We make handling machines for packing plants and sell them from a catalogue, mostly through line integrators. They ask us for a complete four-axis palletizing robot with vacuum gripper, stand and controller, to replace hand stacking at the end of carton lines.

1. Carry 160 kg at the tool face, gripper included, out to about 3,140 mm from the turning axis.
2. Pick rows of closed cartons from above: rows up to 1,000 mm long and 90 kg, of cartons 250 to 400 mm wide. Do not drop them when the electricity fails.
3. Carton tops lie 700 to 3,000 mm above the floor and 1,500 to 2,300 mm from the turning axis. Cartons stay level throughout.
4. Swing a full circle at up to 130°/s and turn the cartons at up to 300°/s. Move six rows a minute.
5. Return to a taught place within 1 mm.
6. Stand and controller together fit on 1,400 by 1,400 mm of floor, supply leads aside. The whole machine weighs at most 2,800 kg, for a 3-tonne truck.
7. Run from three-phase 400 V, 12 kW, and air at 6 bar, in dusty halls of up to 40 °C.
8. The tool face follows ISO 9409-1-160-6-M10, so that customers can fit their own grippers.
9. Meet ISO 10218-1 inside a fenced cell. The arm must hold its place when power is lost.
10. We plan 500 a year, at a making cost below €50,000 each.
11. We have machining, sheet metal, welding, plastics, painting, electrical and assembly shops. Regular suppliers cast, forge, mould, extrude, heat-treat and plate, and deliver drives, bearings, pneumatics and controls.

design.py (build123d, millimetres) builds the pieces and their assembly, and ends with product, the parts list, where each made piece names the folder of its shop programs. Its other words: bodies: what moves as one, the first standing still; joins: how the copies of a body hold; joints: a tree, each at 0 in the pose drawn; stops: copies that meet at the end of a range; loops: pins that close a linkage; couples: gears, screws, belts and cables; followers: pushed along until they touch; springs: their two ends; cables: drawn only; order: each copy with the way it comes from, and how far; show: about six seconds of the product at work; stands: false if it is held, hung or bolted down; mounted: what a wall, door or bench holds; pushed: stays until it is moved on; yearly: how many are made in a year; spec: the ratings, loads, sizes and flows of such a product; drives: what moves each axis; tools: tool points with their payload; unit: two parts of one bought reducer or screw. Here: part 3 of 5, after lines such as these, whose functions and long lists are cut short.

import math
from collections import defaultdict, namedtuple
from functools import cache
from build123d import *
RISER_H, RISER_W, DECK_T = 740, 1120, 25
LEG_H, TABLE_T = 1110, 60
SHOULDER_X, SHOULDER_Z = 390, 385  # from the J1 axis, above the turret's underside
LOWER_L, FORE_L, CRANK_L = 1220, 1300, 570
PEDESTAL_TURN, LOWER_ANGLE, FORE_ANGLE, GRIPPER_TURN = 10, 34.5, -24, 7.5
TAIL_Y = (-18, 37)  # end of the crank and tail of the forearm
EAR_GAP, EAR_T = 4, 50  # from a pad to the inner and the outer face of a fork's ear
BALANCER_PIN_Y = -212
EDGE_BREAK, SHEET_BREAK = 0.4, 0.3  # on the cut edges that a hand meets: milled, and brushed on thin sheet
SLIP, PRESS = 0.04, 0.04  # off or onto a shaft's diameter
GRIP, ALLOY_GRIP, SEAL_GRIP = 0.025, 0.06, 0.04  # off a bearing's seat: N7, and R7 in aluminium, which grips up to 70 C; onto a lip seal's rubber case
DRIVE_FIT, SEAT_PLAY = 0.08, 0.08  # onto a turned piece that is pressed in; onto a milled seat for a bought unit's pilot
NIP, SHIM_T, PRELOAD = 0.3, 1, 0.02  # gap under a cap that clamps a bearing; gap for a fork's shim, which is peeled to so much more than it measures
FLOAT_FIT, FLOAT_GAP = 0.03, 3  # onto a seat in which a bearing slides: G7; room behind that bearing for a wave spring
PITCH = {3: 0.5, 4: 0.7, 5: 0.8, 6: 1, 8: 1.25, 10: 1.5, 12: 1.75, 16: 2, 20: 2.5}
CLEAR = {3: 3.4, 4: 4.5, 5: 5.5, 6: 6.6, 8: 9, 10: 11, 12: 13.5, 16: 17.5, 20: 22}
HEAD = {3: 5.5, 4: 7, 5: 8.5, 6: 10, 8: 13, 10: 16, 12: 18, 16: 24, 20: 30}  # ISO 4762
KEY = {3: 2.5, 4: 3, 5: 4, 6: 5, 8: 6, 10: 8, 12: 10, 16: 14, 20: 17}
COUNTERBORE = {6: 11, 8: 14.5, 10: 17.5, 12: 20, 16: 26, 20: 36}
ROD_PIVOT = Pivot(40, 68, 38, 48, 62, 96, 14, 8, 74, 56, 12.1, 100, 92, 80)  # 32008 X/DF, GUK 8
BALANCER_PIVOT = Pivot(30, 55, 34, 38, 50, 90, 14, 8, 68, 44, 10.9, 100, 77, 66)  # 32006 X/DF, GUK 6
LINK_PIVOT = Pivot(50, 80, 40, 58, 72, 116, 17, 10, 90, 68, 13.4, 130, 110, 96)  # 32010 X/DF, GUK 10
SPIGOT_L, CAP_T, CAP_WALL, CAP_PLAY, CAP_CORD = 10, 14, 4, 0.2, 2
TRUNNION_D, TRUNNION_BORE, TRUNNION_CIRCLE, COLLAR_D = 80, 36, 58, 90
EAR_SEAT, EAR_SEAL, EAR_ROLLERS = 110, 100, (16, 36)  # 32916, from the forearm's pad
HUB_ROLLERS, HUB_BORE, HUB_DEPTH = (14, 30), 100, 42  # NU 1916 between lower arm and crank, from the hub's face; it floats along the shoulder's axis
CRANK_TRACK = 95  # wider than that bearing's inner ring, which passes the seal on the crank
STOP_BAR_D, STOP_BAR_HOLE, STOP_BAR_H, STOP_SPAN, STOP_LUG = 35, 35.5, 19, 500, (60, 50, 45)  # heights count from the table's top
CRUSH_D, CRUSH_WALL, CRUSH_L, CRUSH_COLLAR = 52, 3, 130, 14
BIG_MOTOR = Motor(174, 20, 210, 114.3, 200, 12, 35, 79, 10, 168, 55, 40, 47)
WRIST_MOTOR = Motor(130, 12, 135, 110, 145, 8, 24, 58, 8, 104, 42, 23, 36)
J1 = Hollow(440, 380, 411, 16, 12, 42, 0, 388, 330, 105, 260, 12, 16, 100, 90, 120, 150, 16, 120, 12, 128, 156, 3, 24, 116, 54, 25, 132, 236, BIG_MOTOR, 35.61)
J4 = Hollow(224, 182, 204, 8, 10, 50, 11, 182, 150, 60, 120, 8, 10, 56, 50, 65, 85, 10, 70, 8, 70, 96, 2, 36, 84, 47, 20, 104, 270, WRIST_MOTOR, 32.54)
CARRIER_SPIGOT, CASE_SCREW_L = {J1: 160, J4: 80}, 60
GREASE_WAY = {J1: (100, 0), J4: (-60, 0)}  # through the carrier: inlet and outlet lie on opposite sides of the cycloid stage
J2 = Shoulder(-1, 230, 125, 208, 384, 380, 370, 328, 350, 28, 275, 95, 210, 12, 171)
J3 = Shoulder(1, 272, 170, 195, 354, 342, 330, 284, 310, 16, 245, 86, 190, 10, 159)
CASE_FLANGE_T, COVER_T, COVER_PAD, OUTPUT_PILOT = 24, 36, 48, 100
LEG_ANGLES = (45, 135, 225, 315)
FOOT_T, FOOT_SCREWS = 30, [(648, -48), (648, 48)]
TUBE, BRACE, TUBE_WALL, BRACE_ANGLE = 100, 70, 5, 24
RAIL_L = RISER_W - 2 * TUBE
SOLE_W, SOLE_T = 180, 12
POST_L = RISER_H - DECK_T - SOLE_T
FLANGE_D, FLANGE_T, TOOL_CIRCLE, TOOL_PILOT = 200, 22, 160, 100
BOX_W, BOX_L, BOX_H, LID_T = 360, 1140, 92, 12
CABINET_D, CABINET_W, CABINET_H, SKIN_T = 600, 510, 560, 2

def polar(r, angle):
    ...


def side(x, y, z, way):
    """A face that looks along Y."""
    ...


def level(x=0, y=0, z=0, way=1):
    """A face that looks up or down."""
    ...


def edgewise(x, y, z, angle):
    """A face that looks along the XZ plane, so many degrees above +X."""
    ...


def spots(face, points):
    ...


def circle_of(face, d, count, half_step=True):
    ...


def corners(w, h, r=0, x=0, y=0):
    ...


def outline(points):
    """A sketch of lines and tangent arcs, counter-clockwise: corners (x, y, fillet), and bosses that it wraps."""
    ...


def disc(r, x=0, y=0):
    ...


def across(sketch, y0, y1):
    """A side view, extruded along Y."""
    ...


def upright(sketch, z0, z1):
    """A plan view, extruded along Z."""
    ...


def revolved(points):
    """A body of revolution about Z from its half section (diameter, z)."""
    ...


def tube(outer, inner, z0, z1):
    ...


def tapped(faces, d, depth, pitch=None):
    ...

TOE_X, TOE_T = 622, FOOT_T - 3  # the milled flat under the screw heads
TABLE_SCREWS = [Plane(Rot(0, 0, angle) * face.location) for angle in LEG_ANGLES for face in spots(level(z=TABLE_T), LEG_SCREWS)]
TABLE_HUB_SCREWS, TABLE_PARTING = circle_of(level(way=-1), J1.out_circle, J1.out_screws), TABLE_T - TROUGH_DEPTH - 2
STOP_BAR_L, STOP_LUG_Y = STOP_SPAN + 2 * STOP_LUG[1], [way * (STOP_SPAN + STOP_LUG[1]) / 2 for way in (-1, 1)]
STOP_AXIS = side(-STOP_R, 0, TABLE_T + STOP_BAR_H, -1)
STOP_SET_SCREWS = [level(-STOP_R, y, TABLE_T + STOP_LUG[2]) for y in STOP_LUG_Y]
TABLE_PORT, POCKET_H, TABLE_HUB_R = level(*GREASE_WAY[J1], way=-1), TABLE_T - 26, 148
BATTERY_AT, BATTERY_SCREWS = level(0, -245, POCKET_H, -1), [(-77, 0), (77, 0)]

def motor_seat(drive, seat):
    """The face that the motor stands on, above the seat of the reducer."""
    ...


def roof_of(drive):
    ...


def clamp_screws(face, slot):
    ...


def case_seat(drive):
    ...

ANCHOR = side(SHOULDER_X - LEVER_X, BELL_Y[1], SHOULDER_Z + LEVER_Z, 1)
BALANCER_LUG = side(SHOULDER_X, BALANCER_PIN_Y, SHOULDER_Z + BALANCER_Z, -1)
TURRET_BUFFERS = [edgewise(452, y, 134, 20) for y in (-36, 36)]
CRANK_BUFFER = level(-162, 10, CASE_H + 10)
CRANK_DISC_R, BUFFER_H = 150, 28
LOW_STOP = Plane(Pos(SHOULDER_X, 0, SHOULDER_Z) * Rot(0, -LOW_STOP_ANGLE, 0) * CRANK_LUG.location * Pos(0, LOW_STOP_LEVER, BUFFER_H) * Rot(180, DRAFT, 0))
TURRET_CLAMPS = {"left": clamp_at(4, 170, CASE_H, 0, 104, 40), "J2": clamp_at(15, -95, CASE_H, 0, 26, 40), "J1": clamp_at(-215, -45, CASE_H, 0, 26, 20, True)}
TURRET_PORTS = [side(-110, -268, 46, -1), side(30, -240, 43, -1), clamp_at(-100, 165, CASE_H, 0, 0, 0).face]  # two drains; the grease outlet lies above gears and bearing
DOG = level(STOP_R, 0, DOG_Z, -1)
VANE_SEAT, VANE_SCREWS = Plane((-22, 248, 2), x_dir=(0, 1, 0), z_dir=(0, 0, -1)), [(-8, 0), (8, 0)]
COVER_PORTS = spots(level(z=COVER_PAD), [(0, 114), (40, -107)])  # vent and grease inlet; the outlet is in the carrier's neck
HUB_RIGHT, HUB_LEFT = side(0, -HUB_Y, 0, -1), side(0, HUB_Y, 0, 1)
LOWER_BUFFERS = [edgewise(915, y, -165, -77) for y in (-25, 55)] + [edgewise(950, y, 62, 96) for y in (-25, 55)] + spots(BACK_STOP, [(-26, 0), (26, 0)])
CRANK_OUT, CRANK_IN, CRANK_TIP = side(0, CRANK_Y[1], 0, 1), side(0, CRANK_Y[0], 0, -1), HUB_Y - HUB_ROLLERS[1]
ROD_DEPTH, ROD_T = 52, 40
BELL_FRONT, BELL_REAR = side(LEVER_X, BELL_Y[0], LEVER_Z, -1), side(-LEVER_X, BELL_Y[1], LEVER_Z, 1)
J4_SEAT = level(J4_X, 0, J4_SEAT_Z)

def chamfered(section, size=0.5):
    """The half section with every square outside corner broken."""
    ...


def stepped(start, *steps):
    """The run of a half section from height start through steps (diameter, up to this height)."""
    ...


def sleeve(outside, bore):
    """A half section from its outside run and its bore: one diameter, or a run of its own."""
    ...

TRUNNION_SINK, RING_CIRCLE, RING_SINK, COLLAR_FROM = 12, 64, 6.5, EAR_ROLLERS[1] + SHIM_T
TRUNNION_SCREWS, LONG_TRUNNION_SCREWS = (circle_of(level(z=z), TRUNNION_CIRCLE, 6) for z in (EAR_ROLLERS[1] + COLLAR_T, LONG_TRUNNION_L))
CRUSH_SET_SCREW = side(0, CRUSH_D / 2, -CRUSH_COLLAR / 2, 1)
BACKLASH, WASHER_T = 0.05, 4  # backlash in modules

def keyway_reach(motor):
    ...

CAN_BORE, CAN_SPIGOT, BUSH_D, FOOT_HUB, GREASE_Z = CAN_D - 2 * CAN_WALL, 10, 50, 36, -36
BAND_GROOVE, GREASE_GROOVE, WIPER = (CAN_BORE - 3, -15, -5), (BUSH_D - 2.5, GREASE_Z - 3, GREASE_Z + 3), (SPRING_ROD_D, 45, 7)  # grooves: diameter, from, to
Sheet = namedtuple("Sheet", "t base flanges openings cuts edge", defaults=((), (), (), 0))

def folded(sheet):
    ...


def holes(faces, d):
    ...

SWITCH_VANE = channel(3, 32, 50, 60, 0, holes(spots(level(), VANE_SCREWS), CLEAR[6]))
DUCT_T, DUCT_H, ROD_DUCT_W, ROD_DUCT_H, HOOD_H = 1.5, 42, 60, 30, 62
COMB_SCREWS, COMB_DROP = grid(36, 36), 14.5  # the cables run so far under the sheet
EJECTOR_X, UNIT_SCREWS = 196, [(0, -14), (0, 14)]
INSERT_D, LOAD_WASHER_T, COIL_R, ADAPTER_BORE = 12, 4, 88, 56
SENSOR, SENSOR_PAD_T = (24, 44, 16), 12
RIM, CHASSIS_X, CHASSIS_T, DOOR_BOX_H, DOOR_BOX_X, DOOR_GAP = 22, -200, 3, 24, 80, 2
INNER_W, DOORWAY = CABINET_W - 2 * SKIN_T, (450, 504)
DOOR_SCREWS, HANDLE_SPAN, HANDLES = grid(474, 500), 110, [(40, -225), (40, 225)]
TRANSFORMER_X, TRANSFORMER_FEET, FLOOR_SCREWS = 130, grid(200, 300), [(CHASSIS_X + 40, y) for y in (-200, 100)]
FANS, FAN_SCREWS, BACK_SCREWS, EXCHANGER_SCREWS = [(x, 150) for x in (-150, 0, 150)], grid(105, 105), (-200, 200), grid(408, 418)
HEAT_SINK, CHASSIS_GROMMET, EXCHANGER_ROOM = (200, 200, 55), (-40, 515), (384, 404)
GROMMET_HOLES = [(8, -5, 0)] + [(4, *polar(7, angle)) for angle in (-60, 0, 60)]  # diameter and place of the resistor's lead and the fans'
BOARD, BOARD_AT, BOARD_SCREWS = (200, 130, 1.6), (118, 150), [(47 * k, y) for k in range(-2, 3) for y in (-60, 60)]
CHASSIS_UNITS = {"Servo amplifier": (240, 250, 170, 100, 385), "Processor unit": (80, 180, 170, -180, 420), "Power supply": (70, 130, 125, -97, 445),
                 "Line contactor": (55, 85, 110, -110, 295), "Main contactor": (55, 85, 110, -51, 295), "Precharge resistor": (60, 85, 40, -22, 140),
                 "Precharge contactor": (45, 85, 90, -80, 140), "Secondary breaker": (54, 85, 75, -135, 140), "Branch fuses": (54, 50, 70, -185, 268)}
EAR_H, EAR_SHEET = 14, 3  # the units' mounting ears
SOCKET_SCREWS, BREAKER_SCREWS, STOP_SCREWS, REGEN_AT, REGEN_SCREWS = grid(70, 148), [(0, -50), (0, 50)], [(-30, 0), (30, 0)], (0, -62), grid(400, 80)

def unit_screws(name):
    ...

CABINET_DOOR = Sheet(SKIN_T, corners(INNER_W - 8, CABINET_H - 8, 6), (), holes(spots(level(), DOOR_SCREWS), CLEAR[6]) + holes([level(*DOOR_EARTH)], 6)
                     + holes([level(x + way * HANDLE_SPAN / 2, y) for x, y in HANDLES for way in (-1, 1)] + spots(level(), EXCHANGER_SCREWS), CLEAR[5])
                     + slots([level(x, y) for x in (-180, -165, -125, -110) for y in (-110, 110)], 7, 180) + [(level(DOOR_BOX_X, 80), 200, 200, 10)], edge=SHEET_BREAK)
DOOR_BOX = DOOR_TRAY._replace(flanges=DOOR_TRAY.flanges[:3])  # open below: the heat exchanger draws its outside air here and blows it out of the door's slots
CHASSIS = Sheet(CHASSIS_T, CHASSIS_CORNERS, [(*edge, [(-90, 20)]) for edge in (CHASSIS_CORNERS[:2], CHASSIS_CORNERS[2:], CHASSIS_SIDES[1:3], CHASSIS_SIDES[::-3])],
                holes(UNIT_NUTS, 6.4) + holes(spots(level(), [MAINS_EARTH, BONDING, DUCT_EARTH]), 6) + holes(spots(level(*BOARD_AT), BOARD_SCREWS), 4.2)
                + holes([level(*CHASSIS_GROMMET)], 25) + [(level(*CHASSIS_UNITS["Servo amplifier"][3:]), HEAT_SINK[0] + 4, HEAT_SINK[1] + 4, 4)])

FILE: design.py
def make_cabinet_door():
    return folded(CABINET_DOOR)


def make_door_box():
    return folded(DOOR_BOX)


def make_chassis():
    return folded(CHASSIS)


def make_stop_board():
    with BuildPart() as board:
        with BuildSketch():
            Rectangle(*BOARD[:2])
            with Locations(BOARD_SCREWS):
                Circle(1.6, mode=Mode.SUBTRACT)
        extrude(amount=BOARD[2])
    return board.part


# ================================================================ riser
FOOT_BOLTS = [Plane(Rot(0, 0, angle) * face.location) for angle in LEG_ANGLES for face in spots(level(), FOOT_SCREWS)]
CABINET_BOLTS = spots(level(TRANSFORMER_X, z=DECK_T), TRANSFORMER_FEET) + spots(level(z=DECK_T), FLOOR_SCREWS)
DECK = Sheet(DECK_T, corners(RISER_W + 20, RISER_W + 20, 20), cuts=tapped([face.offset(DECK_T) for face in FOOT_BOLTS], 20, DECK_T + 5)
             + tapped(CABINET_BOLTS, 8, DECK_T + 3), edge=EDGE_BREAK)
SOLE = Sheet(SOLE_T, corners(SOLE_W, SOLE_W, 12, 25, 25), (), holes([level(), level(85, 0), level(0, 85)], CLEAR[20]))  # a vent and two anchors
BRACE_L = RAIL_L / math.cos(math.radians(BRACE_ANGLE))
HALF_BRACE_FROM = BRACE / 2 / math.sin(math.radians(2 * BRACE_ANGLE))
# size, from, to, and the mitre at each end
RISER_TUBES = {"post": (TUBE, 0, POST_L, 0, 0), "rail": (TUBE, -RAIL_L / 2, RAIL_L / 2, 0, 0), "brace": (BRACE, -BRACE_L / 2, BRACE_L / 2, BRACE_ANGLE, BRACE_ANGLE),
               "half brace": (BRACE, HALF_BRACE_FROM, BRACE_L / 2, 90 - 2 * BRACE_ANGLE, -BRACE_ANGLE)}


def square_tube(size, start, end, start_mitre, end_mitre):
    """Hollow section along X, mitred as seen from above."""
    a, b = (size * math.tan(math.radians(mitre)) for mitre in (start_mitre, end_mitre))
    with BuildPart() as piece:
        with BuildSketch(Plane.YZ.offset(start - size)):
            RectangleRounded(size, size, 2 * TUBE_WALL)
            RectangleRounded(size - 2 * TUBE_WALL, size - 2 * TUBE_WALL, TUBE_WALL, mode=Mode.SUBTRACT)
        extrude(amount=end - start + 2 * size)
        extrude(outline([(start - a, -size), (end - b, -size), (end + b, size), (start + a, size)]), size, both=True, mode=Mode.INTERSECT)
    return piece.part


def make_riser_post():
    return square_tube(*RISER_TUBES["post"])


def make_riser_rail():
    return square_tube(*RISER_TUBES["rail"])


def make_riser_brace():
    return square_tube(*RISER_TUBES["brace"])


def make_riser_half_brace():
    return square_tube(*RISER_TUBES["half brace"])


def make_riser_deck():
    return folded(DECK)


def make_riser_sole():
    return folded(SOLE)


# ================================================================ bought parts
def solid_of(*adds, less=()):
    with BuildPart() as part:
        add(list(adds))
        if less:
            add(list(less), mode=Mode.SUBTRACT)
    return part.part


def plain_holes(faces, d, depth):
    return [face * tube(d, 0, -depth, 0) for face in faces]


def threads_in(faces, d, depth, pitch=None, male=False):
    return [{"male": male, "d": d, "pitch": pitch or PITCH[d], "from": list(face.origin), "to": list(face.offset(-depth).origin)} for face in faces]


def hexagon(across_flats, z0, z1):
    return upright(outline([polar(across_flats / math.sqrt(3), 60 * k) for k in range(6)]), z0, z1)


def octagon(across_flats, across_corners, r):
    a, b = across_flats / 2, across_corners / math.sqrt(2) - across_flats / 2
    return outline([(x, y, r) for x, y in ((a, -b), (a, b), (b, a), (-b, a), (-a, b), (-a, -b), (-b, -a), (b, -a))])


def block(w, h, z0, z1, x=0, y=0, r=3):
    return upright(outline(corners(w, h, r, x, y)), z0, z1)


def cap_screw(d, length):
    head = HEAD[d]
    return solid_of(revolved([(0, -length), (d - 1, -length), (d, 0.5 - length), (d, 0), (head, 0), (head, 0.9 * d), (head - 0.2 * d, d), (0, d)]), less=[hexagon(KEY[d], 0.45 * d, d)])


def button_screw(d, length):
    head, high, key = {5: (9.5, 2.75, 3), 6: (10.5, 3.3, 4)}[d]
    return solid_of(revolved([(0, -length), (d - 1, -length), (d, 0.5 - length), (d, 0), (head, 0), (head, 0.15 * high), (0.85 * head, 0.55 * high), (0.5 * head, high), (0, high)]),
                    less=[hexagon(key, 0.4 * high, high)])


def set_screw(d, length):
    return solid_of(revolved([(0, -length), (d - 1.2, -length), (d, 0.6 - length), (d, 0), (0, 0)]), less=[hexagon(d / 2, -0.39 * length, 0)])


def bearing_ring(bore, od, width, inner, kind):
    """One ring of a rolling bearing."""
    low, high, a, b = bore + 0.36 * (od - bore), od - 0.32 * (od - bore), 0.2 * width, 0.8 * width
    track = low if "cylindrical" in kind else high + 2
    if inner:
        outside = [(low - 1, 0), (low, 2), (low, width - 2), (low - 1, width)] if track == low else stepped(0, (low, a), (track, b), (low, width))
        return solid_of(revolved(sleeve(outside, [(bore + 1.2, 0), (bore, 0.6), (bore, width - 0.6), (bore + 1.2, width)])))
    grease_way = [tube(od, od - 2, width / 2 - 3, width / 2 + 3), Solid.make_cylinder(2, od, edgewise(-od / 2, 0, width / 2, 0))] if "spacers" in kind else []
    return solid_of(revolved(sleeve([(od - 1.2, 0), (od, 0.6), (od, width - 0.6), (od - 1.2, width)], stepped(0, (high, a - 0.02), (track + 0.04, b + 0.02), (high, width)))), less=grease_way)


def lip_seal(bore, od, width):
    return solid_of(revolved([(od + SEAL_GRIP, 0), (od + SEAL_GRIP, width), (bore + 2, width), (bore, 2.5), (bore, 1.5), (bore + 4, 1), (bore + 5, width - 2), (od - 4, width - 2), (od - 4, 0)]))


def sealing_cap(od, width):
    return solid_of(tube(od + SEAL_GRIP, 0, 0, width), less=[tube(od - 5, 0, 0, width - 2)])


def guide_band():
    d, low, high = BAND_GROOVE
    return solid_of(tube(CAN_BORE - 0.1, d, low + 0.1, high - 0.1), less=[block(10, 6, low, high, d / 2, r=0)])


def o_ring(bore, cord):
    with BuildPart() as ring:
        Torus((bore + cord) / 2, cord / 2)
    return ring.part


def o_ring_groove(bore, cord=3):
    """In a face on Z = 0 that looks down; the cord is squeezed by a fifth."""
    return tube(bore + 2 * cord + 1, bore - 1, 0, 0.8 * cord)


def lock_nut(p):
    """A slotted ring, and on it the collar that is rolled over the nylon insert."""
    slotted = p.nut_t - 4
    return solid_of(revolved([(p.thread, 0), (p.nut - 6, 0), (p.nut, 2), (p.nut, slotted), (p.nut - 6, slotted), (p.nut - 6, p.nut_t - 1), (p.nut - 8, p.nut_t), (p.thread, p.nut_t)]),
                    less=[Rot(0, 0, 90 * k) * block(5, 5, 0, p.nut_t, p.nut / 2, r=0) for k in range(4)])


def wave_spring(od, bore, t=0.6):
    """Four waves, a little higher than the gap that they are pressed into."""
    crest = FLOAT_GAP + NIP - t
    half = [(0.05 * od, crest), (0.28 * od, 0), (0.35 * od, 0), (0.46 * od, crest), (0.51 * od, crest)]
    under = [(-x, z) for x, z in half[::-1]] + half
    return solid_of(tube(od, bore, 0, crest + t) & across(outline(under + [(x, z + t) for x, z in under[::-1]]), -od, od))


def buffer():
    return solid_of(revolved([(0, -16), (10, -16), (10, 0), (50, 0), (48, 22), (40, BUFFER_H), (0, BUFFER_H)]))


def grease_nipple():
    return solid_of(tube(10, 0, -6, 1.5), hexagon(11, 1.5, 5), revolved([(0, 5), (5, 5), (4.5, 8), (6.5, 10), (4, 12.5), (0, 12.5)]))


def flush_nipple():
    return solid_of(tube(10, 0, -CAP_WALL, 1), hexagon(11, 1, 4), less=[revolved([(0, 2), (7, 4), (0, 4)])])


def drain_plug():
    return solid_of(tube(10, 0, -8, 0), less=[hexagon(5, -4, 0)])


def insert_nut():
    return solid_of(revolved(chamfered(sleeve(stepped(-3, (22, 0), (INSERT_D + DRIVE_FIT, LID_T - 1)), 8), 0.4)))

def dowel():
    return solid_of(revolved([(0, 0), (8, 0), (10, 1), (10, 19), (8, 20), (0, 20)]))


# ---------------------------------------------------------------- servo motors; Z = 0 is the flange's face, the shaft points down
def power_socket(m):
    return Plane((0, -m.square / 2 - 22, m.length - 45), x_dir=(1, 0, 0), z_dir=(0, -1, 0))


def encoder_socket(m):
    return Plane((0, -m.cap / 2 - 4, m.length + 18), x_dir=(1, 0, 0), z_dir=(0, -1, 0))


def motor_inside(m):
    """Outside and bore of the stator, where it starts and ends, and where the brake starts."""
    return round(0.84 * m.square), round(0.52 * m.square), m.flange_t + 8, m.length - 52, m.length - 32


def motor_case(m):
    stator, _, start, end, brake = motor_inside(m)
    with BuildPart() as case:
        extrude(outline(corners(m.square, m.square, 12)), m.flange_t)
        extrude(octagon(m.square - 2, m.circle - HEAD[m.screw] - 6, 6), m.length)
        chamfer(case.faces().sort_by(Axis.Z)[-1].edges(), 3)
        add([tube(m.pilot - SLIP, 0, -5, 0), power_socket(m) * block(52, 52, -26, 0), power_socket(m) * tube(m.plug, 0, 0, 14)])
        add([revolved(sleeve(stepped(-5, (m.seal, 2), (m.shaft + 30, start - 4), (stator, end + 4), (m.shaft + 30, brake), (stator, m.length)), 0)),
             o_ring_groove(round(m.pilot) + 6), *plain_holes(circle_of(level(z=m.flange_t), m.circle, 4), CLEAR[m.screw], m.flange_t)], mode=Mode.SUBTRACT)
    return case.part


def motor_stator(m):
    stator, bore, start, end, _ = motor_inside(m)
    return solid_of(revolved(sleeve(stepped(start, (stator - 12, start + 12), (stator, end - 12), (stator - 12, end)), bore)))


def motor_rotor(m):
    _, bore, start, end, _ = motor_inside(m)
    return solid_of(tube(m.shaft - 0.02, 0, -m.shaft_l, m.length - 2), tube(m.shaft + 8, 0, -16, -6), tube(bore - 2, 0, start + 12, end - 12), tube(12, 0, 0, m.length + 16), tube(46, 0, m.length + 14, m.length + 16),
                    block(8, m.key - 0.04, 4 - m.shaft_l, -20, m.shaft / 2 - 1, r=0), less=plain_holes([level(z=-m.shaft_l, way=-1)], 8, 22))


def motor_bearing(m):
    return solid_of(tube(m.shaft + 30, m.shaft + 0.02, 0, 14))


def motor_seal(m):
    """In the pilot, its lip toward the gear room's grease."""
    return Pos(0, 0, -5) * lip_seal(m.shaft, m.seal, 6)


def motor_brake(m):
    stator, *_, brake = motor_inside(m)
    return solid_of(tube(stator, m.shaft + 1, brake, m.length))


def motor_encoder(m):
    with BuildPart() as cap:
        extrude(level(z=m.length) * octagon(m.cap, m.cap + 2, 14), m.cap_l - 8)
        fillet(cap.faces().sort_by(Axis.Z)[-1].edges(), 7)
        add(revolved([(0, m.length), (0.66 * m.cap, m.length), (0.62 * m.cap, m.length + m.cap_l - 2), (0.58 * m.cap, m.length + m.cap_l), (0, m.length + m.cap_l)]))
        add([encoder_socket(m) * block(28, 26, -10, 0), encoder_socket(m) * tube(16, 0, 0, 10)])
        add(tube(56, 0, m.length, m.length + 24), mode=Mode.SUBTRACT)
    return cap.part


def angle_plug(thread, reach):
    """A keyed round plug with a coupling nut and an elbow; its cable leaves along X."""
    d = thread + 6
    return solid_of(tube(d + 2, 0, 1, reach + 2), tube(d - 4, 0, 1, reach + d), Solid.make_cylinder(d / 2 - 4, d, edgewise(0, 0, reach + d / 2 + 2, 0)), less=[tube(thread, 0, 0, reach)])


# ---------------------------------------------------------------- cycloidal reducers; Z = 0 is the seat of the case
def hollow_case(g):
    bolts, low = circle_of(level(z=-g.flange_t, way=-1), g.circle, g.screws), 7 - g.drop
    body = revolved(sleeve(stepped(low, (g.body, -g.flange_t), (g.od, 0), (g.pilot - SLIP, 10)), stepped(low, (g.carrier + 0.1, low + 13.95), (g.carrier + 14.1, -9.95), (g.carrier + 0.1, 10))))
    sinks = plain_holes(bolts, COUNTERBORE[g.screw], g.sink) if g.sink else []
    return solid_of(body, less=plain_holes(bolts, CLEAR[g.screw], g.flange_t) + sinks + [tube(g.pilot + 1, g.pilot - 4.8, 3, 7)])


def hollow_out_screws(g):
    return circle_of(level(z=-g.drop, way=-1), g.out_circle, g.out_screws)


def hollow_carrier(g):
    outside = stepped(-g.drop - 5, (CARRIER_SPIGOT[g] - SLIP, -g.drop), (g.carrier, 21 - g.drop), (g.carrier + 14, -10), (g.carrier, 8))
    inside = stepped(-g.drop - 5, (g.tube + 11, -g.drop), (g.tube + 2, -12 - g.balls), (g.seat - 6, -10 - g.balls), (g.seat + FLOAT_FIT, -12)) + [(g.seat + 2, -10), (g.seat + 2, 8)]
    grease_way = [level(*GREASE_WAY[g], -g.drop) * tool for tool in (tube(9, 0, 0, g.drop + 8), o_ring_groove(14))]
    return solid_of(revolved(sleeve(outside, inside)), less=plain_holes(hollow_out_screws(g), g.out_screw, 2.2 * g.out_screw) + grease_way)


def hollow_input(g):
    outside = stepped(-10 - g.balls, (g.journal + 0.01, -10), (g.hub, -8), (g.seat, 8), (g.hub, g.gear_z - 20), (g.gear_circle + 16, g.gear_z),
                      (g.hub - SLIP, roof_of(g)), (g.journal + 0.01, roof_of(g) + g.balls))
    return solid_of(revolved(sleeve(outside, g.tube + 3)), less=plain_holes(circle_of(level(z=g.gear_z), g.gear_circle, 6), 8, 20))


CASE_TOP, CARRIER_SINK, INPUT_END = CASE_FLANGE_T + 14, 18, -60
MOTOR_AT = CASE_FLANGE_T + COVER_PAD


def shoulder_case(s):
    body = revolved(sleeve(stepped(-40, (s.pilot - SLIP, 0), (s.od, CASE_FLANGE_T), (s.pilot - SLIP, CASE_TOP)),
                           stepped(-40, (s.carrier + 0.1, -20.05), (s.carrier + 16.1, 20.05), (s.carrier + 0.1, CASE_TOP))))
    grooves = [tube(s.pilot + 1, s.pilot - 4.8, z - 2, z + 2) for z in (-8, CASE_FLANGE_T + 7)]
    return solid_of(body, less=plain_holes(circle_of(level(z=CASE_FLANGE_T), s.circle, s.screws), CLEAR[12], CASE_FLANGE_T) + grooves)


def carrier_port(s):
    return edgewise(s.carrier / 2, 0, 20 - s.reach, 0)


def shoulder_carrier(s):
    bolts = circle_of(level(z=CASE_TOP), s.out_circle, s.out_screws)
    body = revolved(sleeve(stepped(-s.reach - 5, (OUTPUT_PILOT - SLIP, -s.reach), (s.carrier, -20), (s.carrier + 16, 20), (s.carrier, CASE_TOP)), 58))
    return solid_of(body, less=plain_holes(bolts, CLEAR[16], CASE_TOP + s.reach) + plain_holes(bolts, COUNTERBORE[16], CARRIER_SINK)
                    + plain_holes([carrier_port(s)], 10, 11) + plain_holes([carrier_port(s)], 9, s.carrier / 2) + [level(z=-s.reach) * o_ring_groove(s.out_circle + 30)])


def input_gear():
    m = BIG_MOTOR
    floor, top = MOTOR_AT - m.shaft_l, MOTOR_AT - 16
    return solid_of(revolved(sleeve(stepped(INPUT_END, (30, floor - 10), (56, top)), stepped(INPUT_END, (CLEAR[8], floor), (m.shaft, top)))),
                    less=[block(8, m.key, floor, top, keyway_reach(m) - 4, r=0)])


# ---------------------------------------------------------------- electrical and pneumatic units; Z = 0 is the face that they are screwed to
def panel_unit(w, h, depth, screws, screw, *extras):
    return solid_of(block(w, h, 0, depth), *extras, less=plain_holes(spots(level(way=-1), screws), screw, 12))


def chassis_unit(name):
    w, h, depth, *_ = CHASSIS_UNITS[name]
    ears = [block(18, h + 2 * EAR_H, 0, EAR_SHEET, x) for x, y in unit_screws(name) if y > 0]
    terminals = [block(w - 12, 16, 0, depth, 0, way * (h / 2 - 14), 1) for way in (-1, 1)]
    fins = [block(4, HEAT_SINK[1], -HEAT_SINK[2], 0, 14 * k, r=0) for k in range(-7, 8)] if name == "Servo amplifier" else []
    return solid_of(block(w, h, 0, depth - 12), *ears, *terminals, *fins, less=plain_holes(spots(level(z=EAR_SHEET), unit_screws(name)), CLEAR[5], EAR_SHEET))


def battery_box():
    return solid_of(block(140, 80, 0, 40), block(140 + 2 * EAR_H, 18, 0, EAR_SHEET), less=plain_holes(spots(level(z=EAR_SHEET), BATTERY_SCREWS), CLEAR[5], EAR_SHEET))


def regeneration_resistor():
    """Eight finned tubes between two terminal boxes and two heat shields."""
    x = REGEN_SCREWS[1][0]
    tubes = [Solid.make_cylinder(13, 2 * x, edgewise(-x, 30 * (k - 1.5), z, 0)) for k in range(4) for z in (32, 62)]
    return solid_of(*tubes, *[block(20, 120, 0, 82, way * x) for way in (-1, 1)], *[block(2 * x, 120, z, z + 1, r=0) for z in (12, 81)], less=plain_holes(spots(level(way=-1), REGEN_SCREWS), 5, 12))


def exchanger_gasket(thick):
    w, h = EXCHANGER_ROOM
    return solid_of(block(w + 16, h + 16, 0, thick), less=[block(w, h, 0, thick)])


def heat_exchanger():
    """The outside air passes on the door's side of the core, inside the gasket's rebate; the cabinet's air goes in and out by two fan openings."""
    return solid_of(block(424, 436, 0, 50), less=[block(*EXCHANGER_ROOM, 0, 18), exchanger_gasket(DOOR_GAP), *[upright(disc(55, x, 120), 30, 50) for x in (-110, 110)],
                                                  *plain_holes(spots(level(way=-1), EXCHANGER_SCREWS), 5, 12)])


def chassis_seal():
    return solid_of(block(INNER_W, CABINET_H - 2 * RIM, 0, 3, r=0), block(INNER_W - 2 * SKIN_T, CABINET_H - 2 * SKIN_T, 0, 3, r=SKIN_T), less=[block(INNER_W - 20, CABINET_H - 24, 0, 3)])


def corner_seal():
    return solid_of(block(2 * SKIN_T, 2 * SKIN_T, 0, RIM, r=0))


def door_gasket():
    w, h = DOORWAY
    return solid_of(block(w + 42, h + 42, 0, DOOR_GAP + 1, r=6), less=[block(w + 2, h + 2, 0, DOOR_GAP + 1, r=10), *plain_holes(spots(level(way=-1), DOOR_SCREWS), 9, DOOR_GAP + 1)])


def earth_stud():
    return solid_of(tube(6, 0, -SKIN_T, 14), tube(12, 0, 0, 5), hexagon(10, 0, 10))


def gate_socket():
    return panel_unit(76, 50, 70, STOP_SCREWS, 5, tube(24, 18, -14, 1))


def panel_switch(w, h, screws):
    return panel_unit(w, h, 70, screws, 5, revolved([(0, -28), (32, -28), (40, -24), (40, -16), (28, -14), (28, -8), (40, -8), (40, 0), (0, 0)]))


def transformer():
    coils = [block(170, 80, 36, 176, 0, y, 25) for y in (-88, 0, 88)]
    return solid_of(block(230, 330, 0, 5), block(90, 270, 5, 210), block(40, 200, 210, 228), *coils, less=plain_holes(spots(level(z=5), TRANSFORMER_FEET), CLEAR[8], 5))


def fan():
    frame = solid_of(block(120, 120, 0, 38), less=[tube(114, 44, 0, 38), *plain_holes(spots(level(way=-1), FAN_SCREWS), 5, 12)])
    return solid_of(frame, *[Rot(0, 0, 60 * k) * block(116, 4, 8, 34, r=0) for k in range(3)])


def door_handle():
    half = HANDLE_SPAN / 2
    bow = outline([(-half - 6, 0), (-half + 6, 0), (-half + 6, 26, 5), (half - 6, 26, 5), (half - 6, 0), (half + 6, 0), (half + 6, 36, 12), (-half - 6, 36, 12)])
    return solid_of(across(bow, -5, 5), less=plain_holes([level(way * half, way=-1) for way in (-1, 1)], 5, 12))


def harness_socket():
    return solid_of(block(96, 165, 0, 8), block(90, 132, 0, 20, r=8), block(78, 116, -14, 0), less=[block(80, 120, 6, 20), *plain_holes(spots(level(way=-1), SOCKET_SCREWS), 5, 8)])


def harness_plug():
    return solid_of(block(79.8, 119.8, 6, 20), block(90, 132, 20, 90, r=8), Solid.make_cylinder(32, 84, Plane((0, 0, 54), z_dir=(0, 1, 0))))


def supply_plug(d, length):
    return solid_of(revolved(sleeve(stepped(0, (0.5 * d, 0.2 * length), (d, 0.7 * length), (0.8 * d, length)), 0)))


def mains_gland():
    return solid_of(tube(25, 0, -11, 0), hexagon(30, 0, 6), tube(28, 0, 0, 28), less=[tube(15, 0, -11, 28)])


def cable_clamp(slot, height):
    top = height + 15
    return solid_of(block(slot + 28, 20, 0, top), less=[across(outline(corners(slot, 17, 7, y=height)), -11, 11), *plain_holes(clamp_screws(level(z=top), slot), CLEAR[6], top)])


def cable_comb():
    slot = Solid.extrude(edgewise(-26, 0, COMB_DROP, 0) * outline(corners(51, 13, 4)), (52, 0, 0))
    return solid_of(block(50, 56, 0, 27), less=[slot, *plain_holes(spots(level(way=-1), COMB_SCREWS), 5, 7.5)])


def cable_grommet(hole, bore, length):
    return solid_of(revolved(chamfered(sleeve(stepped(-6, (hole + 14, 0), (hole + PRESS, length)), bore), 1)))


def chassis_grommet():
    return solid_of(cable_grommet(25, 0, 8), less=[upright(disc(d / 2, x, y), -6, 8) for d, x, y in GROMMET_HOLES])


def cable_tie():
    """Round the rear rod and its duct."""
    def loop_of(t):
        back, top, rod, duct = -ROD_T / 2 - t, ROD_T / 2 + ROD_DUCT_H + t, ROD_DEPTH / 2 + t, ROD_DUCT_W / 2 + t
        return upright(outline([(back, -rod, 7 + t), (ROD_T / 2, -duct), (top, -duct, 2 * DUCT_T + t), (top, duct, 2 * DUCT_T + t), (ROD_T / 2, duct), (back, rod, 7 + t)]), -4.5, 4.5)

    return solid_of(loop_of(1.5), block(8, 12, -6, 6, -ROD_T / 2 - 4, r=1), less=[loop_of(0)])


def gland_nut():
    return solid_of(hexagon(32, 0, 6), less=[tube(25, 0, 0, 6)])


def ejector():
    """Multi-stage ejector with its valve; the silencer stands out along X."""
    return panel_unit(32, 52, 150, UNIT_SCREWS, 6, Solid.make_cylinder(11, 34, edgewise(0, 0, 50, 0)), Solid.make_cylinder(22, 42, edgewise(32, 0, 50, 0)))


def box_unit(w, h, depth):
    return solid_of(tube(20, 0, -16, 0), hexagon(24, 0, 16), block(w, h, 16, 16 + depth, r=6), less=[tube(14, 0, -16, 16)])


def relief_valve():
    return solid_of(tube(20, 0, -11, 0), hexagon(30, 0, 8), tube(30, 0, 8, 16), less=[tube(14, 0, -11, 8)])


def carton_sensor():
    w, h, depth = SENSOR
    return solid_of(block(w, h, 0, depth), less=plain_holes(spots(level(z=depth), UNIT_SCREWS), CLEAR[5], depth))


def hose_nipple():
    return solid_of(tube(20, 0, -11, 0), hexagon(24, 0, 8), tube(16, 0, 0, 30), less=[tube(12, 0, -11, 30)])


# ================================================================ parts list
YELLOW, GREY, BLACK, DARK = "#e9cf1c paint", "#4b505b paint", "#17181a paint", "#3b3d44 paint"
IRON, STEEL, ALLOY, SHEET, LIGHT = "ductile iron", "mild steel S235", "alloy steel 42CrMo4", "steel DC01", "aluminium 6061-T6"
C45, S355, SHAFT_STEEL, BRONZE = "steel C45", "structural steel S355", "hardened shaft steel", "phosphor bronze"
CAST_ALLOY, EXTRUSION, SOFT_ALLOY, NYLON = "aluminium A356", "aluminium 6063-T6", "aluminium 5052-H32", "PA6"
MADE = [
    (IRON, GREY, "Pedestal leg, Pedestal table"),
    (IRON, YELLOW, "Turret, J2 cover, J3 cover, Lower arm, Forearm, Crank, Drive link, Upper rod, Rear rod, Bell crank, Can eye, Rod eye"),
    (CAST_ALLOY, YELLOW, "Wrist housing"),
    (ALLOY, "blackened steel", "Balancer pin, Rod pin, Link pin, Bell pin, Trunnion, Long trunnion, Balancer bracket, Tool flange, Stop pin, Stop bar, Stop block"),
    (S355, "blackened steel", "Crush tube"),
    (NYLON, "black plastic", "Trunnion liner, Spring guide"),
    (C45, BLACK, "Balancer cap, Rod cap, Link cap, Wrist cap"),
    (C45, "blackened steel", "Bearing retainer, Clamp ring, J1 cable tube, J4 cable tube, J1 pinion washer, J4 pinion washer, Centring ring, Balancer piston"),
    (ALLOY, "steel", "J1 pinion, J4 pinion, J1 centre gear, J4 centre gear"),
    (S355, YELLOW, "Balancer can, Can head, Can foot"),
    (SHAFT_STEEL, "chrome", "Balancer rod"),
    (BRONZE, "bronze", "Rod bush"),
    ("spring steel", "blackened steel", "Outer spring, Middle spring, Inner spring"),
    (SHEET, YELLOW, "Turret duct, Rod duct, Duct clamp, Elbow hood, Switch vane"),
    (LIGHT, "aluminium", "Adapter plate, End plate, Box lid, Port boss"),
    (EXTRUSION, "aluminium", "Gripper beam"),
    (SOFT_ALLOY, "#e8e8f2 paint", "Vacuum box, Box end, Sensor pad"),
    (SOFT_ALLOY, "aluminium", "Box rib, Plenum roof"),
    ("foam", "black rubber", "Foam strip"),
    (SHEET, DARK, "Cabinet right side, Cabinet left side, Cabinet roof, Cabinet floor, Cabinet back, Cabinet front, Cabinet door, Door box, Chassis"),
    ("FR4", "green", "Stop board"),
    (STEEL, BLACK, "Riser post, Riser rail, Riser brace, Riser half brace, Riser deck, Riser sole"),
]
PIECES = {name: {"folder": name.lower().replace(" ", "_"), "material": material, "finish": finish} for material, finish, names in MADE for name in names.split(", ")}
SHAPES, PLACES, BODIES, JOINS = {}, defaultdict(list), defaultdict(list), []


def bought(name, catalogue, shape, **facts):
    """Lists a bought piece; shape is the function that draws it, with its sizes."""
    PIECES[name], SHAPES[name] = {"bought": catalogue, **facts}, shape
    return name


def screw(d, length):
    """Class 12.9, set with thread locker."""
    return bought(f"Cap screw M{d}x{length}", f"ISO4762 M{d}x{length}", (cap_screw, d, length), finish="blackened steel")


def button(d, length):
    return bought(f"Button screw M{d}x{length}", f"ISO7380 M{d}x{length}", (button_screw, d, length), finish="blackened steel")


def grub(d, length):
    return bought(f"Set screw M{d}x{length}", f"ISO4026 M{d}x{length}", (set_screw, d, length), finish="blackened steel")


def seal(*size):
    return bought("Lip seal {}x{}".format(*size), "radial shaft seal DIN 3760 {}x{}x{} NBR".format(*size), (lip_seal, *size), material="rubber NBR", finish="black rubber")


def ring(bore, cord=3):
    return bought(f"O ring {bore}x{cord}", f"ORING {bore}x{cord}", (o_ring, bore, cord), material="rubber NBR")


def grommet(name, hole, bore, length):
    return bought(name, f"split cable grommet {hole} x {bore} EPDM", (cable_grommet, hole, bore, length), material="rubber EPDM", finish="black rubber")


def bearing(code, kind, bore, od, width, grams, separable=False):
    return [bought(f"Bearing {code} {which}", f"{kind} bearing {code} {bore}x{od}x{width}" + f", {which} ring" * separable, (bearing_ring, bore, od, width, which == "inner", kind),
                   finish="steel", grams=grams / 2) for which in ("inner", "outer")]


PIVOT_NAMES = {BALANCER_PIVOT: "Balancer", ROD_PIVOT: "Rod", LINK_PIVOT: "Link"}
ROLLERS = {BALANCER_PIVOT: bearing("32006 DF", "paired tapered roller", 30, 55, 34, 350), ROD_PIVOT: bearing("32008 DF", "paired tapered roller", 40, 68, 38, 560), LINK_PIVOT: bearing("32010 DF", "paired tapered roller", 50, 80, 40, 780)}
EAR_BEARING, BELL_BEARING = bearing("32916", "tapered roller", 80, 110, 20, 560), bearing("32916 DB", "back-to-back set with spacers, tapered roller", 80, 110, 60, 1550)
SHIM = bought("Shim ring", "laminated shim ring 80x90, peeled to fit from 1.5", (tube, COLLAR_D, TRUNNION_D + 0.1, 0, SHIM_T + PRELOAD), finish="steel")
NIPPLE = bought("Grease nipple", "grease nipple DIN 71412 A M10x1 taper", (grease_nipple,), finish="zinc steel", threads=threads_in([level()], 10, 6, 1, True))
FLUSH_NIPPLE = bought("Flush nipple", "flush grease nipple DIN 3405 A M10x1 taper", (flush_nipple,), finish="blackened steel", threads=threads_in([level()], 10, CAP_WALL, 1, True))
DRAIN = bought("Drain plug", "screw plug DIN 906 M10x1 taper", (drain_plug,), finish="blackened steel", threads=threads_in([level()], 10, 8, 1, True))
BUFFER = bought("Buffer", "polyurethane buffer 50 x 28 with M10 stud", (buffer,), material="TPU", finish="black rubber", grams=110, threads=threads_in([level()], 10, 16, male=True))
POWER_PLUGS = {m: bought(name, f"keyed angle plug M{m.plug}, {rating}", (angle_plug, m.plug, 14), finish="black plastic", grams=grams, threads=threads_in([level(z=14)], m.plug, 13, 1.5))
               for m, name, rating, grams in ((BIG_MOTOR, "Power plug", "600 V 160 A peak, 70 A steady, with earth and brake poles", 380),
                                              (WRIST_MOTOR, "Wrist power plug", "600 V 60 A peak, 28 A steady, with earth and brake poles, split shell", 120))}
EARTH_STUD = bought("Earth stud", "self-clinching earth stud M6 with toothed washer and nut", (earth_stud,), finish="zinc steel")
CLINCH_M5 = bought("Clinch nut M5", "CLINCH M5", (revolved, sleeve(stepped(-0.9, (6.4, 0), (8.7, 2)), 5)))
CONNECTOR = "keyed modular connector size 48 B with hood and locking lever, 690 V: 9 poles 160 A peak and 70 A steady, 3 poles 40 A, 62 signal poles"
COMB = bought("Cable comb", "split polyamide cable clamp with rubber insert and brass threads, 51 wide", (cable_comb,), material="PA6", finish="black plastic",
              threads=threads_in(spots(level(way=-1), COMB_SCREWS), 5, 7.5))
ENCODER_PLUG = bought("Encoder plug", "keyed angle plug M16, 10 poles 30 V 3 A, split shell", (angle_plug, 16, 10), finish="black plastic", grams=35, threads=threads_in([level(z=10)], 16, 9, 1))


# ================================================================ places and order of assembly
def on(frame, faces):
    return [frame * face.location for face in faces] if isinstance(faces, list) else frame * faces.location


def axis_of(place, way=1):
    return Plane(place).z_dir * way


def numbers(vector):
    return [round(value, 6) for value in vector]


def swung(frame, x, angle):
    """The frame of a link that hangs at x on another and points so many degrees above level."""
    return Pos((frame * Pos(x, 0, 0)).position) * Rot(0, -angle, 0)


def copy_of(piece, body, place):
    PLACES[piece].append(place)
    BODIES[body].append(f"{piece}-{len(PLACES[piece])}")
    return BODIES[body][-1]


class Stage:
    """The steps in which the robot, or a group that is built aside, goes together."""

    def __init__(self, name):
        self.name, self.steps = name, []

    def put(self, copies, way=None, travel=0, beyond=None, **how):
        """beyond: a second move, for what lies inside the pedestal or the cabinet."""
        move = {"from": numbers(way), "travel": travel} if self.steps and travel else {}
        move = {"path": [numbers(Vector(way) * travel), numbers(beyond)]} if beyond else move
        self.steps.append({"put": copies, **move, **how})

    def fit(self, piece, body, places, travel=60, way=None, press=None, weld=(), glue=None, beyond=None):
        """Places copies and brings them in along their own Z, from below if travel is negative. Gives the last copy's name."""
        places = places if isinstance(places, list) else [places]
        copies = [copy_of(piece, body, place) for place in places]
        self.put(copies, way or axis_of(places[0], math.copysign(1, travel)), abs(travel), beyond)
        joins = [(press, "press"), (glue, "glue"), *[(other, "weld") for other in weld]]
        JOINS.extend([copy, other, kind] for copy in copies for other, kind in joins if other)
        return copies[-1]

    def screws(self, d, length, body, places, kind=screw, beyond=None):
        return self.fit(kind(d, length), body, places, length + 4, beyond=beyond)

    def bearing(self, rings, inner_body, outer_body, place, seat, travel=60, on_shaft=False):
        """Presses a bearing into its housing or onto its shaft, and gives its inner ring's name."""
        inner, outer = copy_of(rings[0], inner_body, place), copy_of(rings[1], outer_body, place)
        self.put([inner, outer], axis_of(place, math.copysign(1, travel)), abs(travel))
        JOINS.append([inner if on_shaft else outer, seat, "press"])
        return inner

    def lay(self, piece, body, places, how, join, onto):
        """What is tied or gunned on where it stays."""
        copies = [copy_of(piece, body, place) for place in places]
        self.put(copies, in_place=how)
        JOINS.extend([copy, onto, join] for copy in copies)

    def bring(self, group, way=None, travel=0, **how):
        first = not self.steps
        self.steps.append({"group": group.name, "steps": group.steps})
        self.put(["@" + group.name], way, 0 if first else travel, **how)


UP, LEFT, RIGHT, FLIP = (0, 0, 1), (0, 1, 0), (0, -1, 0), Rot(180, 0, 0)
FLOOR = Rot(0, 0, PEDESTAL_TURN)
PEDESTAL = FLOOR * Pos(0, 0, RISER_H)
TABLE = PEDESTAL * Pos(0, 0, LEG_H)
TURRET = Pos(0, 0, RISER_H + LEG_H + TABLE_T + J1.drop)
SHOULDER = TURRET * Pos(SHOULDER_X, 0, SHOULDER_Z)
LOWER, CRANK = swung(SHOULDER, 0, LOWER_ANGLE), swung(SHOULDER, 0, FORE_ANGLE)
FORE, BELL = swung(LOWER, LOWER_L, FORE_ANGLE), swung(LOWER, LOWER_L, 0)
WRIST = swung(FORE, FORE_L, 0)
LINK = swung(CRANK, -CRANK_L, LOWER_ANGLE) * Pos(0, TAIL_Y[1] + LINK_PIVOT.eye_middle, 0)
REAR_ROD = swung(on(TURRET, ANCHOR.offset(ROD_PIVOT.eye_middle)), 0, LOWER_ANGLE)
UPPER_ROD = swung(on(BELL, BELL_FRONT.offset(ROD_PIVOT.eye_middle)), 0, FORE_ANGLE)
BALANCER_TOP, BALANCER_LOW = BELL * Pos(0, BALANCER_PIN_Y - BALANCER_PIVOT.eye_middle, 0), on(TURRET, BALANCER_LUG.offset(BALANCER_PIVOT.eye_middle))
BALANCER_WAY = (BALANCER_LOW.position - BALANCER_TOP.position).normalized()
BALANCER = Plane(BALANCER_TOP.position, x_dir=Vector(LEFT).cross(BALANCER_WAY), z_dir=BALANCER_WAY).location
TOOL = on(WRIST, J4_SEAT) * Pos(0, 0, -J4.drop - FLANGE_T) * Rot(0, 0, GRIPPER_TURN)
BETWEEN_LEGS = Vector(polar(900, PEDESTAL_TURN))
robot = Stage("robot")


def build_pedestal():
    riser, middle = Stage("riser"), (RISER_W - TUBE) / 2
    deck = riser.fit("Riser deck", "base", PEDESTAL * Pos(0, 0, -DECK_T))
    quarters = [FLOOR * Rot(0, 0, 90 * k) for k in range(4)]
    posts = [riser.fit("Riser post", "base", quarter * Pos(middle, middle, SOLE_T) * Rot(0, -90, 0), way=(0, 0, -1), weld=[deck]) for quarter in quarters]
    for k, quarter in enumerate(quarters):
        panel, pair = on(quarter, side(0, middle, SOLE_T + POST_L / 2, 1)), [posts[k], posts[(k + 1) % 4]]
        riser.fit("Riser rail", "base", panel * Pos(0, (TUBE - POST_L) / 2), 130, weld=[*pair, deck])
        riser.fit("Riser rail", "base", panel * Pos(0, (POST_L - TUBE) / 2), 130, weld=pair)
        brace = riser.fit("Riser brace", "base", panel * Rot(0, 0, BRACE_ANGLE), 130, weld=pair)
        for post, turn in zip(pair, (0, 180)):
            riser.fit("Riser half brace", "base", panel * Rot(0, 0, turn - BRACE_ANGLE), 130, weld=[post, brace])
    for quarter, post in zip(quarters, posts):
        riser.fit("Riser sole", "base", quarter * Pos(middle, middle), -40, weld=[post])
    robot.bring(riser)
    for angle in LEG_ANGLES:
        robot.fit("Pedestal leg", "base", PEDESTAL * Rot(0, 0, angle))
    robot.screws(20, 50, "base", on(PEDESTAL * Pos(0, 0, TOE_T), FOOT_BOLTS))
    table, battery = Stage("table"), "encoder battery box, 4 D cells 6 V, with fuse and blocking diode"
    table.fit("Pedestal table", "base", TABLE)
    table.fit(NIPPLE, "base", on(TABLE, TABLE_PORT), 20)
    table.fit(bought("Battery box", battery, (battery_box,), finish="#3b3d44 plastic", grams=700), "base", on(TABLE, BATTERY_AT), 50)
    table.screws(5, 12, "base", on(TABLE, spots(BATTERY_AT.offset(EAR_SHEET), BATTERY_SCREWS)), button)
    robot.bring(table, UP, 60)
    robot.screws(16, 65, "base", on(TABLE * Pos(0, 0, -20), TABLE_SCREWS))
    axis = on(TABLE, STOP_AXIS)
    tubes = [axis * Rot(0, turn, 0) * Pos(0, 0, STOP_SPAN / 2 - CRUSH_L) for turn in (180, 0)]
    robot.fit("Stop block", "stop block", axis, way=UP)
    robot.fit("Crush tube", "base", tubes, way=UP)
    robot.fit("Stop bar", "base", axis, STOP_BAR_L + 10)
    robot.screws(6, 8, "base", [place * Pos(0, 0, STOP_BAR_H + STOP_BAR_D / 2 + 8 - STOP_LUG[2]) for place in on(TABLE, STOP_SET_SCREWS)]
                 + [on(place, CRUSH_SET_SCREW.offset((STOP_BAR_D - CRUSH_D) / 2 + 8)) for place in tubes], grub)


def build_motor(axis, m, body, place, key_angle=0):
    """A servo motor with shaft seal, brake and encoder, as bought. Gives its stage and the place of its rotor."""
    size, catalogue, grams = ("Big", "AC servo motor 5.5 kW 200 V 4000 rpm 30 N m with shaft seal, 24 V brake and absolute encoder", (5600, 12400, 250, 10, 3500, 700, 6300)) if m is BIG_MOTOR else (
        "Wrist", "AC servo motor 2.5 kW 200 V 4000 rpm 8 N m with shaft seal, 24 V brake and absolute encoder", (3500, 2200, 130, 6, 1700, 400, 1540))
    parts = [("case", motor_case, BLACK, [place], {"threads": threads_in([power_socket(m).offset(14)], m.plug, 14, 1.5, True)}), ("stator", motor_stator, "copper", [place], {}),
             ("bearing", motor_bearing, "steel", [place * Pos(0, 0, z) for z in (2, m.length - 46)], {}),
             ("seal", motor_seal, "black rubber", [place], {"material": "rubber NBR"}), ("brake", motor_brake, "steel", [place], {}),
             ("encoder", motor_encoder, "#b3121f plastic", [place], {"threads": threads_in([encoder_socket(m).offset(10)], 16, 10, 1, True)}),
             ("rotor", motor_rotor, "steel", [place * Rot(0, 0, key_angle)], {"threads": threads_in([level(z=-m.shaft_l, way=-1)], 8, 22)})]
    stage = Stage(f"{axis} motor")
    stage.put([copy_of(bought(f"{size} motor {part}", catalogue, (shape, m), finish=finish, grams=mass, **facts), f"{axis} rotor" if part == "rotor" else body, at)
               for (part, shape, finish, places, facts), mass in zip(parts, grams) for at in places])
    stage.fit(ring(round(m.pilot) + 6), body, place * Pos(0, 0, 1.2), -100)
    MOTORS[axis] = m, place, body, stage.steps[0]["put"][0], stage.steps[0]["put"][-1]
    return stage, place * Rot(0, 0, key_angle)


def mount_motor(stage, axis, group, plug_turns):
    m, place, body, *_ = MOTORS[axis]
    stage.bring(group, axis_of(place), 150)
    stage.screws(m.screw, 35 if m is BIG_MOTOR else 25, body, on(place, circle_of(level(z=m.flange_t), m.circle, 4)))
    for (plug, socket, thread, reach), turn in zip(((POWER_PLUGS[m], power_socket, m.plug, 14), (ENCODER_PLUG, encoder_socket, 16, 10)), plug_turns):
        stage.fit(plug, body, on(place, socket(m)) * Rot(0, 0, turn), 20)
        OUTLETS[axis, socket] = body, on(place, socket(m)) * Rot(0, 0, turn) * Pos(thread + 6, 0, reach + thread / 2 + 5)


def build_hollow_drive(stage, axis, g, housing, body, out_body, seat, out_turn, balls, reducer, grams):
    """Centre gear and reducer go into the gear room from below. The bearings slide in their seats, and a wave spring holds the lower one on the carrier's shoulder."""
    gear_body, geared, out = f"{axis} centre gear", seat * Rot(0, 0, g.bearing), seat * Rot(0, 0, out_turn)
    stage.fit(seal(g.tube, g.seal, g.seal_t), body, seat * Pos(0, 0, g.pad - g.seal_t - 1), press=housing)
    od, bore = g.seat - 1, math.ceil(g.seat - 0.32 * (g.seat - g.journal))
    spring = bought(f"Wave spring {od}", f"wave spring washer {bore}x{od}x0.6 for bearing preload, {4 * g.journal} N at {FLOAT_GAP} mm", (wave_spring, od, bore), material="spring steel", finish="steel", flexible=True)
    stage.fit(spring, body, seat * Pos(0, 0, roof_of(g) + g.balls - NIP), -140)  # stuck in with grease
    gear = Stage(f"{axis} gear")
    hub = gear.fit(bought(f"{axis} reducer input", reducer, (hollow_input, g), finish="steel", grams=grams[2], threads=threads_in(circle_of(level(z=g.gear_z), g.gear_circle, 6), 8, 20)), gear_body, geared)
    gear.fit(f"{axis} centre gear", gear_body, geared * Pos(0, 0, g.gear_z))
    gear.screws(8, g.gear_t + 15, gear_body, on(geared, circle_of(level(z=g.gear_z + g.gear_t), g.gear_circle, 6)))
    for z, travel in ((roof_of(g), 30), (-10 - g.balls, -30)):
        gear.bearing(balls, gear_body, body if travel > 0 else out_body, seat * Pos(0, 0, z), hub, travel, on_shaft=True)
    stage.bring(gear, axis_of(seat, -1), 150)
    unit = Stage(f"{axis} reducer")
    carrier = copy_of(bought(f"{axis} reducer carrier", reducer, (hollow_carrier, g), finish="blackened steel", grams=grams[1], threads=threads_in(hollow_out_screws(g), g.out_screw, 2.2 * g.out_screw)), out_body, out)
    unit.put([copy_of(bought(f"{axis} reducer case", reducer, (hollow_case, g), finish=BLACK if g is J1 else YELLOW, grams=grams[0]), body, seat), carrier])
    unit.fit(ring(g.pilot - 5), body, seat * Pos(0, 0, 5), 20)
    unit.fit(ring(14), out_body, out * Pos(*GREASE_WAY[g], 1.2 - g.drop), -20)
    stage.bring(unit, axis_of(seat, -1), 80)
    stage.screws(g.screw, CASE_SCREW_L, body, on(seat, circle_of(level(z=g.sink - g.flange_t, way=-1), g.circle, g.screws)))
    stage.fit(f"{axis} cable tube", out_body, out, -280, press=carrier)


def build_pinion_motor(stage, axis, g, body, seat, turn, plug_turns):
    m = g.motor
    group, rotor = build_motor(axis, m, body, on(seat, motor_seat(g, level())) * Rot(0, 0, turn), g.bearing + 180 + 180 / g.pinion - turn)
    end = rotor * Pos(0, 0, g.gear_z - 2 - g.pad) * FLIP
    group.fit(f"{axis} pinion", f"{axis} rotor", rotor * Pos(0, 0, -g.pad), -80)
    group.fit(f"{axis} pinion washer", f"{axis} rotor", end, 10)
    group.screws(8, 20, f"{axis} rotor", end * Pos(0, 0, WASHER_T))
    mount_motor(stage, axis, group, plug_turns)


def fit_clamp(body, frame, clamp, stage=robot):
    face, slot, height = clamp
    name = bought(f"Cable clamp {slot}x{height}", f"split polyamide cable clamp with rubber insert, {slot} wide", (cable_clamp, slot, height), material="PA6", finish="black plastic")
    stage.fit(name, body, on(frame, face), 20)
    stage.screws(6, height + 25, body, on(frame, clamp_screws(face.offset(height + 15), slot)))


def build_turret():
    stage = Stage("turret")
    turret = stage.fit("Turret", "turret", TURRET)
    stage.fit("Stop pin", "turret", on(TURRET, DOG), press=turret)
    stage.fit("Switch vane", "turret", on(TURRET, VANE_SEAT), 110)
    stage.fit(button(6, 12), "turret", on(TURRET, spots(VANE_SEAT.offset(SWITCH_VANE.t), VANE_SCREWS)), 120)
    build_hollow_drive(stage, "J1", J1, turret, "turret", "base", TURRET, PEDESTAL_TURN, bearing("6824", "ball", 120, 150, 16, 560),
                       "hollow cycloidal reducer RV-320C 35.61:1 with main bearings and seal", (33000, 42000, 4500))
    robot.bring(stage, UP, 100)
    robot.screws(16, 90, "base", on(TABLE, TABLE_HUB_SCREWS), beyond=BETWEEN_LEGS)
    robot.fit(grommet("Cable grommet", J1.bore, 56, 20), "base", TABLE, -60, press="Pedestal table-1", beyond=BETWEEN_LEGS)
    robot.fit(BUFFER, "turret", on(TURRET, TURRET_BUFFERS), 20)
    robot.fit(BUFFER, "turret", on(TURRET, CRANK_BUFFER), 20)
    robot.fit(BUFFER, "turret", on(TURRET, LOW_STOP), 20)
    for clamp in TURRET_CLAMPS.values():
        fit_clamp("turret", TURRET, clamp)
    for port in TURRET_PORTS:
        robot.fit(DRAIN, "turret", on(TURRET, port), 20)
    build_pinion_motor(robot, "J1", J1, "turret", TURRET, -90, (-90, 180))

def build_lower_arm(stage):
    arm = stage.fit("Lower arm", "lower arm", LOWER)
    cap = bought("Sealing cap", f"sealing cap {HUB_BORE}x10 NBR", (sealing_cap, HUB_BORE, 10), material="rubber NBR", finish="black rubber")
    stage.fit(cap, "lower arm", on(LOWER, HUB_LEFT.offset(1 - HUB_DEPTH)), press=arm)
    (inner, outer), rollers = bearing("NU1916", "C4 cylindrical roller", 80, 110, 16, 450, separable=True), on(LOWER, HUB_LEFT.offset(-HUB_ROLLERS[1]))
    stage.fit(outer, "lower arm", rollers, press=arm)
    stage.fit(seal(CRANK_TRACK, EAR_SEAT, 12), "lower arm", on(LOWER, HUB_LEFT.offset(-13)), press=arm)
    group = Stage("crank")
    crank = group.fit("Crank", "crank", CRANK)
    group.fit(inner, "crank", rollers, -30, press=crank)  # on the bench, up to its shoulder; it then slides through the seal into the rollers
    stage.bring(group, LEFT, 60)
    for k in range(0, len(LOWER_BUFFERS), 2):
        stage.fit(BUFFER, "lower arm", on(LOWER, LOWER_BUFFERS[k:k + 2]), 20)


def build_shoulder(arm):
    robot.bring(arm, UP, 600)
    for axis, s, out_body, link, hub, size, grams in (("J2", J2, "lower arm", LOWER, HUB_RIGHT, "450E", (24000, 42400)), ("J3", J3, "crank", CRANK, CRANK_OUT, "500N", (13000, 43100))):
        reducer, seat, out = f"cycloidal reducer RV-{size} {s.ratio}:1 with main bearings and seal", on(TURRET, case_seat(s)), on(link, hub.offset(s.reach))
        unit = Stage(f"{axis} reducer")
        unit.put([copy_of(bought(f"{axis} reducer case", reducer, (shoulder_case, s), finish="blackened steel", grams=grams[0]), "turret", seat),
                  copy_of(bought(f"{axis} reducer carrier", reducer, (shoulder_carrier, s), finish=YELLOW, grams=grams[1], threads=threads_in([carrier_port(s)], 10, 11, 1)), out_body, out)])
        unit.fit(ring(s.pilot - 5), "turret", seat * Pos(0, 0, -8), -110)
        unit.fit(ring(s.pilot - 5), "turret", seat * Pos(0, 0, CASE_FLANGE_T + 7), 20)
        unit.fit(ring(s.out_circle + 30), out_body, out * Pos(0, 0, 1.2 - s.reach), -20)
        unit.fit(DRAIN, out_body, on(out, carrier_port(s)), 70)
        robot.bring(unit, axis_of(seat), 180)  # the carriers are screwed up first; the cases then find their line within the play of their pilots
        robot.screws(16, 140 if s is J2 else 130, out_body, on(out, circle_of(level(z=CASE_TOP - CARRIER_SINK), s.out_circle, s.out_screws)))
        upright_seat = seat * Rot(0, 0, 90 + 90 * s.way)
        cover = upright_seat * Pos(0, 0, CASE_FLANGE_T)
        robot.fit(f"{axis} cover", "turret", cover)
        robot.screws(12, 70, "turret", on(cover, circle_of(level(z=COVER_T - 8), s.circle, s.screws)))
        for plug, port in zip((DRAIN, NIPPLE), COVER_PORTS):
            robot.fit(plug, "turret", on(cover, port), 20)
        group, _ = build_motor(axis, BIG_MOTOR, "turret", upright_seat * Pos(0, 0, MOTOR_AT))
        group.fit(bought(f"{axis} reducer input", reducer, (input_gear,), finish="steel", grams=1100), f"{axis} rotor", upright_seat, -80)
        group.screws(8, 70, f"{axis} rotor", upright_seat * Pos(0, 0, INPUT_END) * FLIP)
        mount_motor(robot, axis, group, (90 - 90 * s.way,) * 2)


def fit_cap(stage, piece, body, face, circle, thick, length):
    stage.fit(piece, body, face, 25)
    stage.screws(5, length, body, on(face, circle_of(level(z=thick), circle, 4)), button)


def fit_ear(stage, pad, body, fork):
    stage.fit(seal(TRUNNION_D, EAR_SEAL, 10), body, pad * Pos(0, 0, EAR_GAP + 1), press=fork)
    return stage.bearing(EAR_BEARING, "forearm", body, pad * Pos(0, 0, EAR_ROLLERS[0]), fork)


def fit_trunnion(stage, pad):
    stage.fit(SHIM, "forearm", pad * Pos(0, 0, EAR_ROLLERS[1]), 30)
    stage.fit("Trunnion", "forearm", pad, 70)
    stage.screws(10, 60, "forearm", on(pad * Pos(0, 0, -TRUNNION_SINK), TRUNNION_SCREWS))
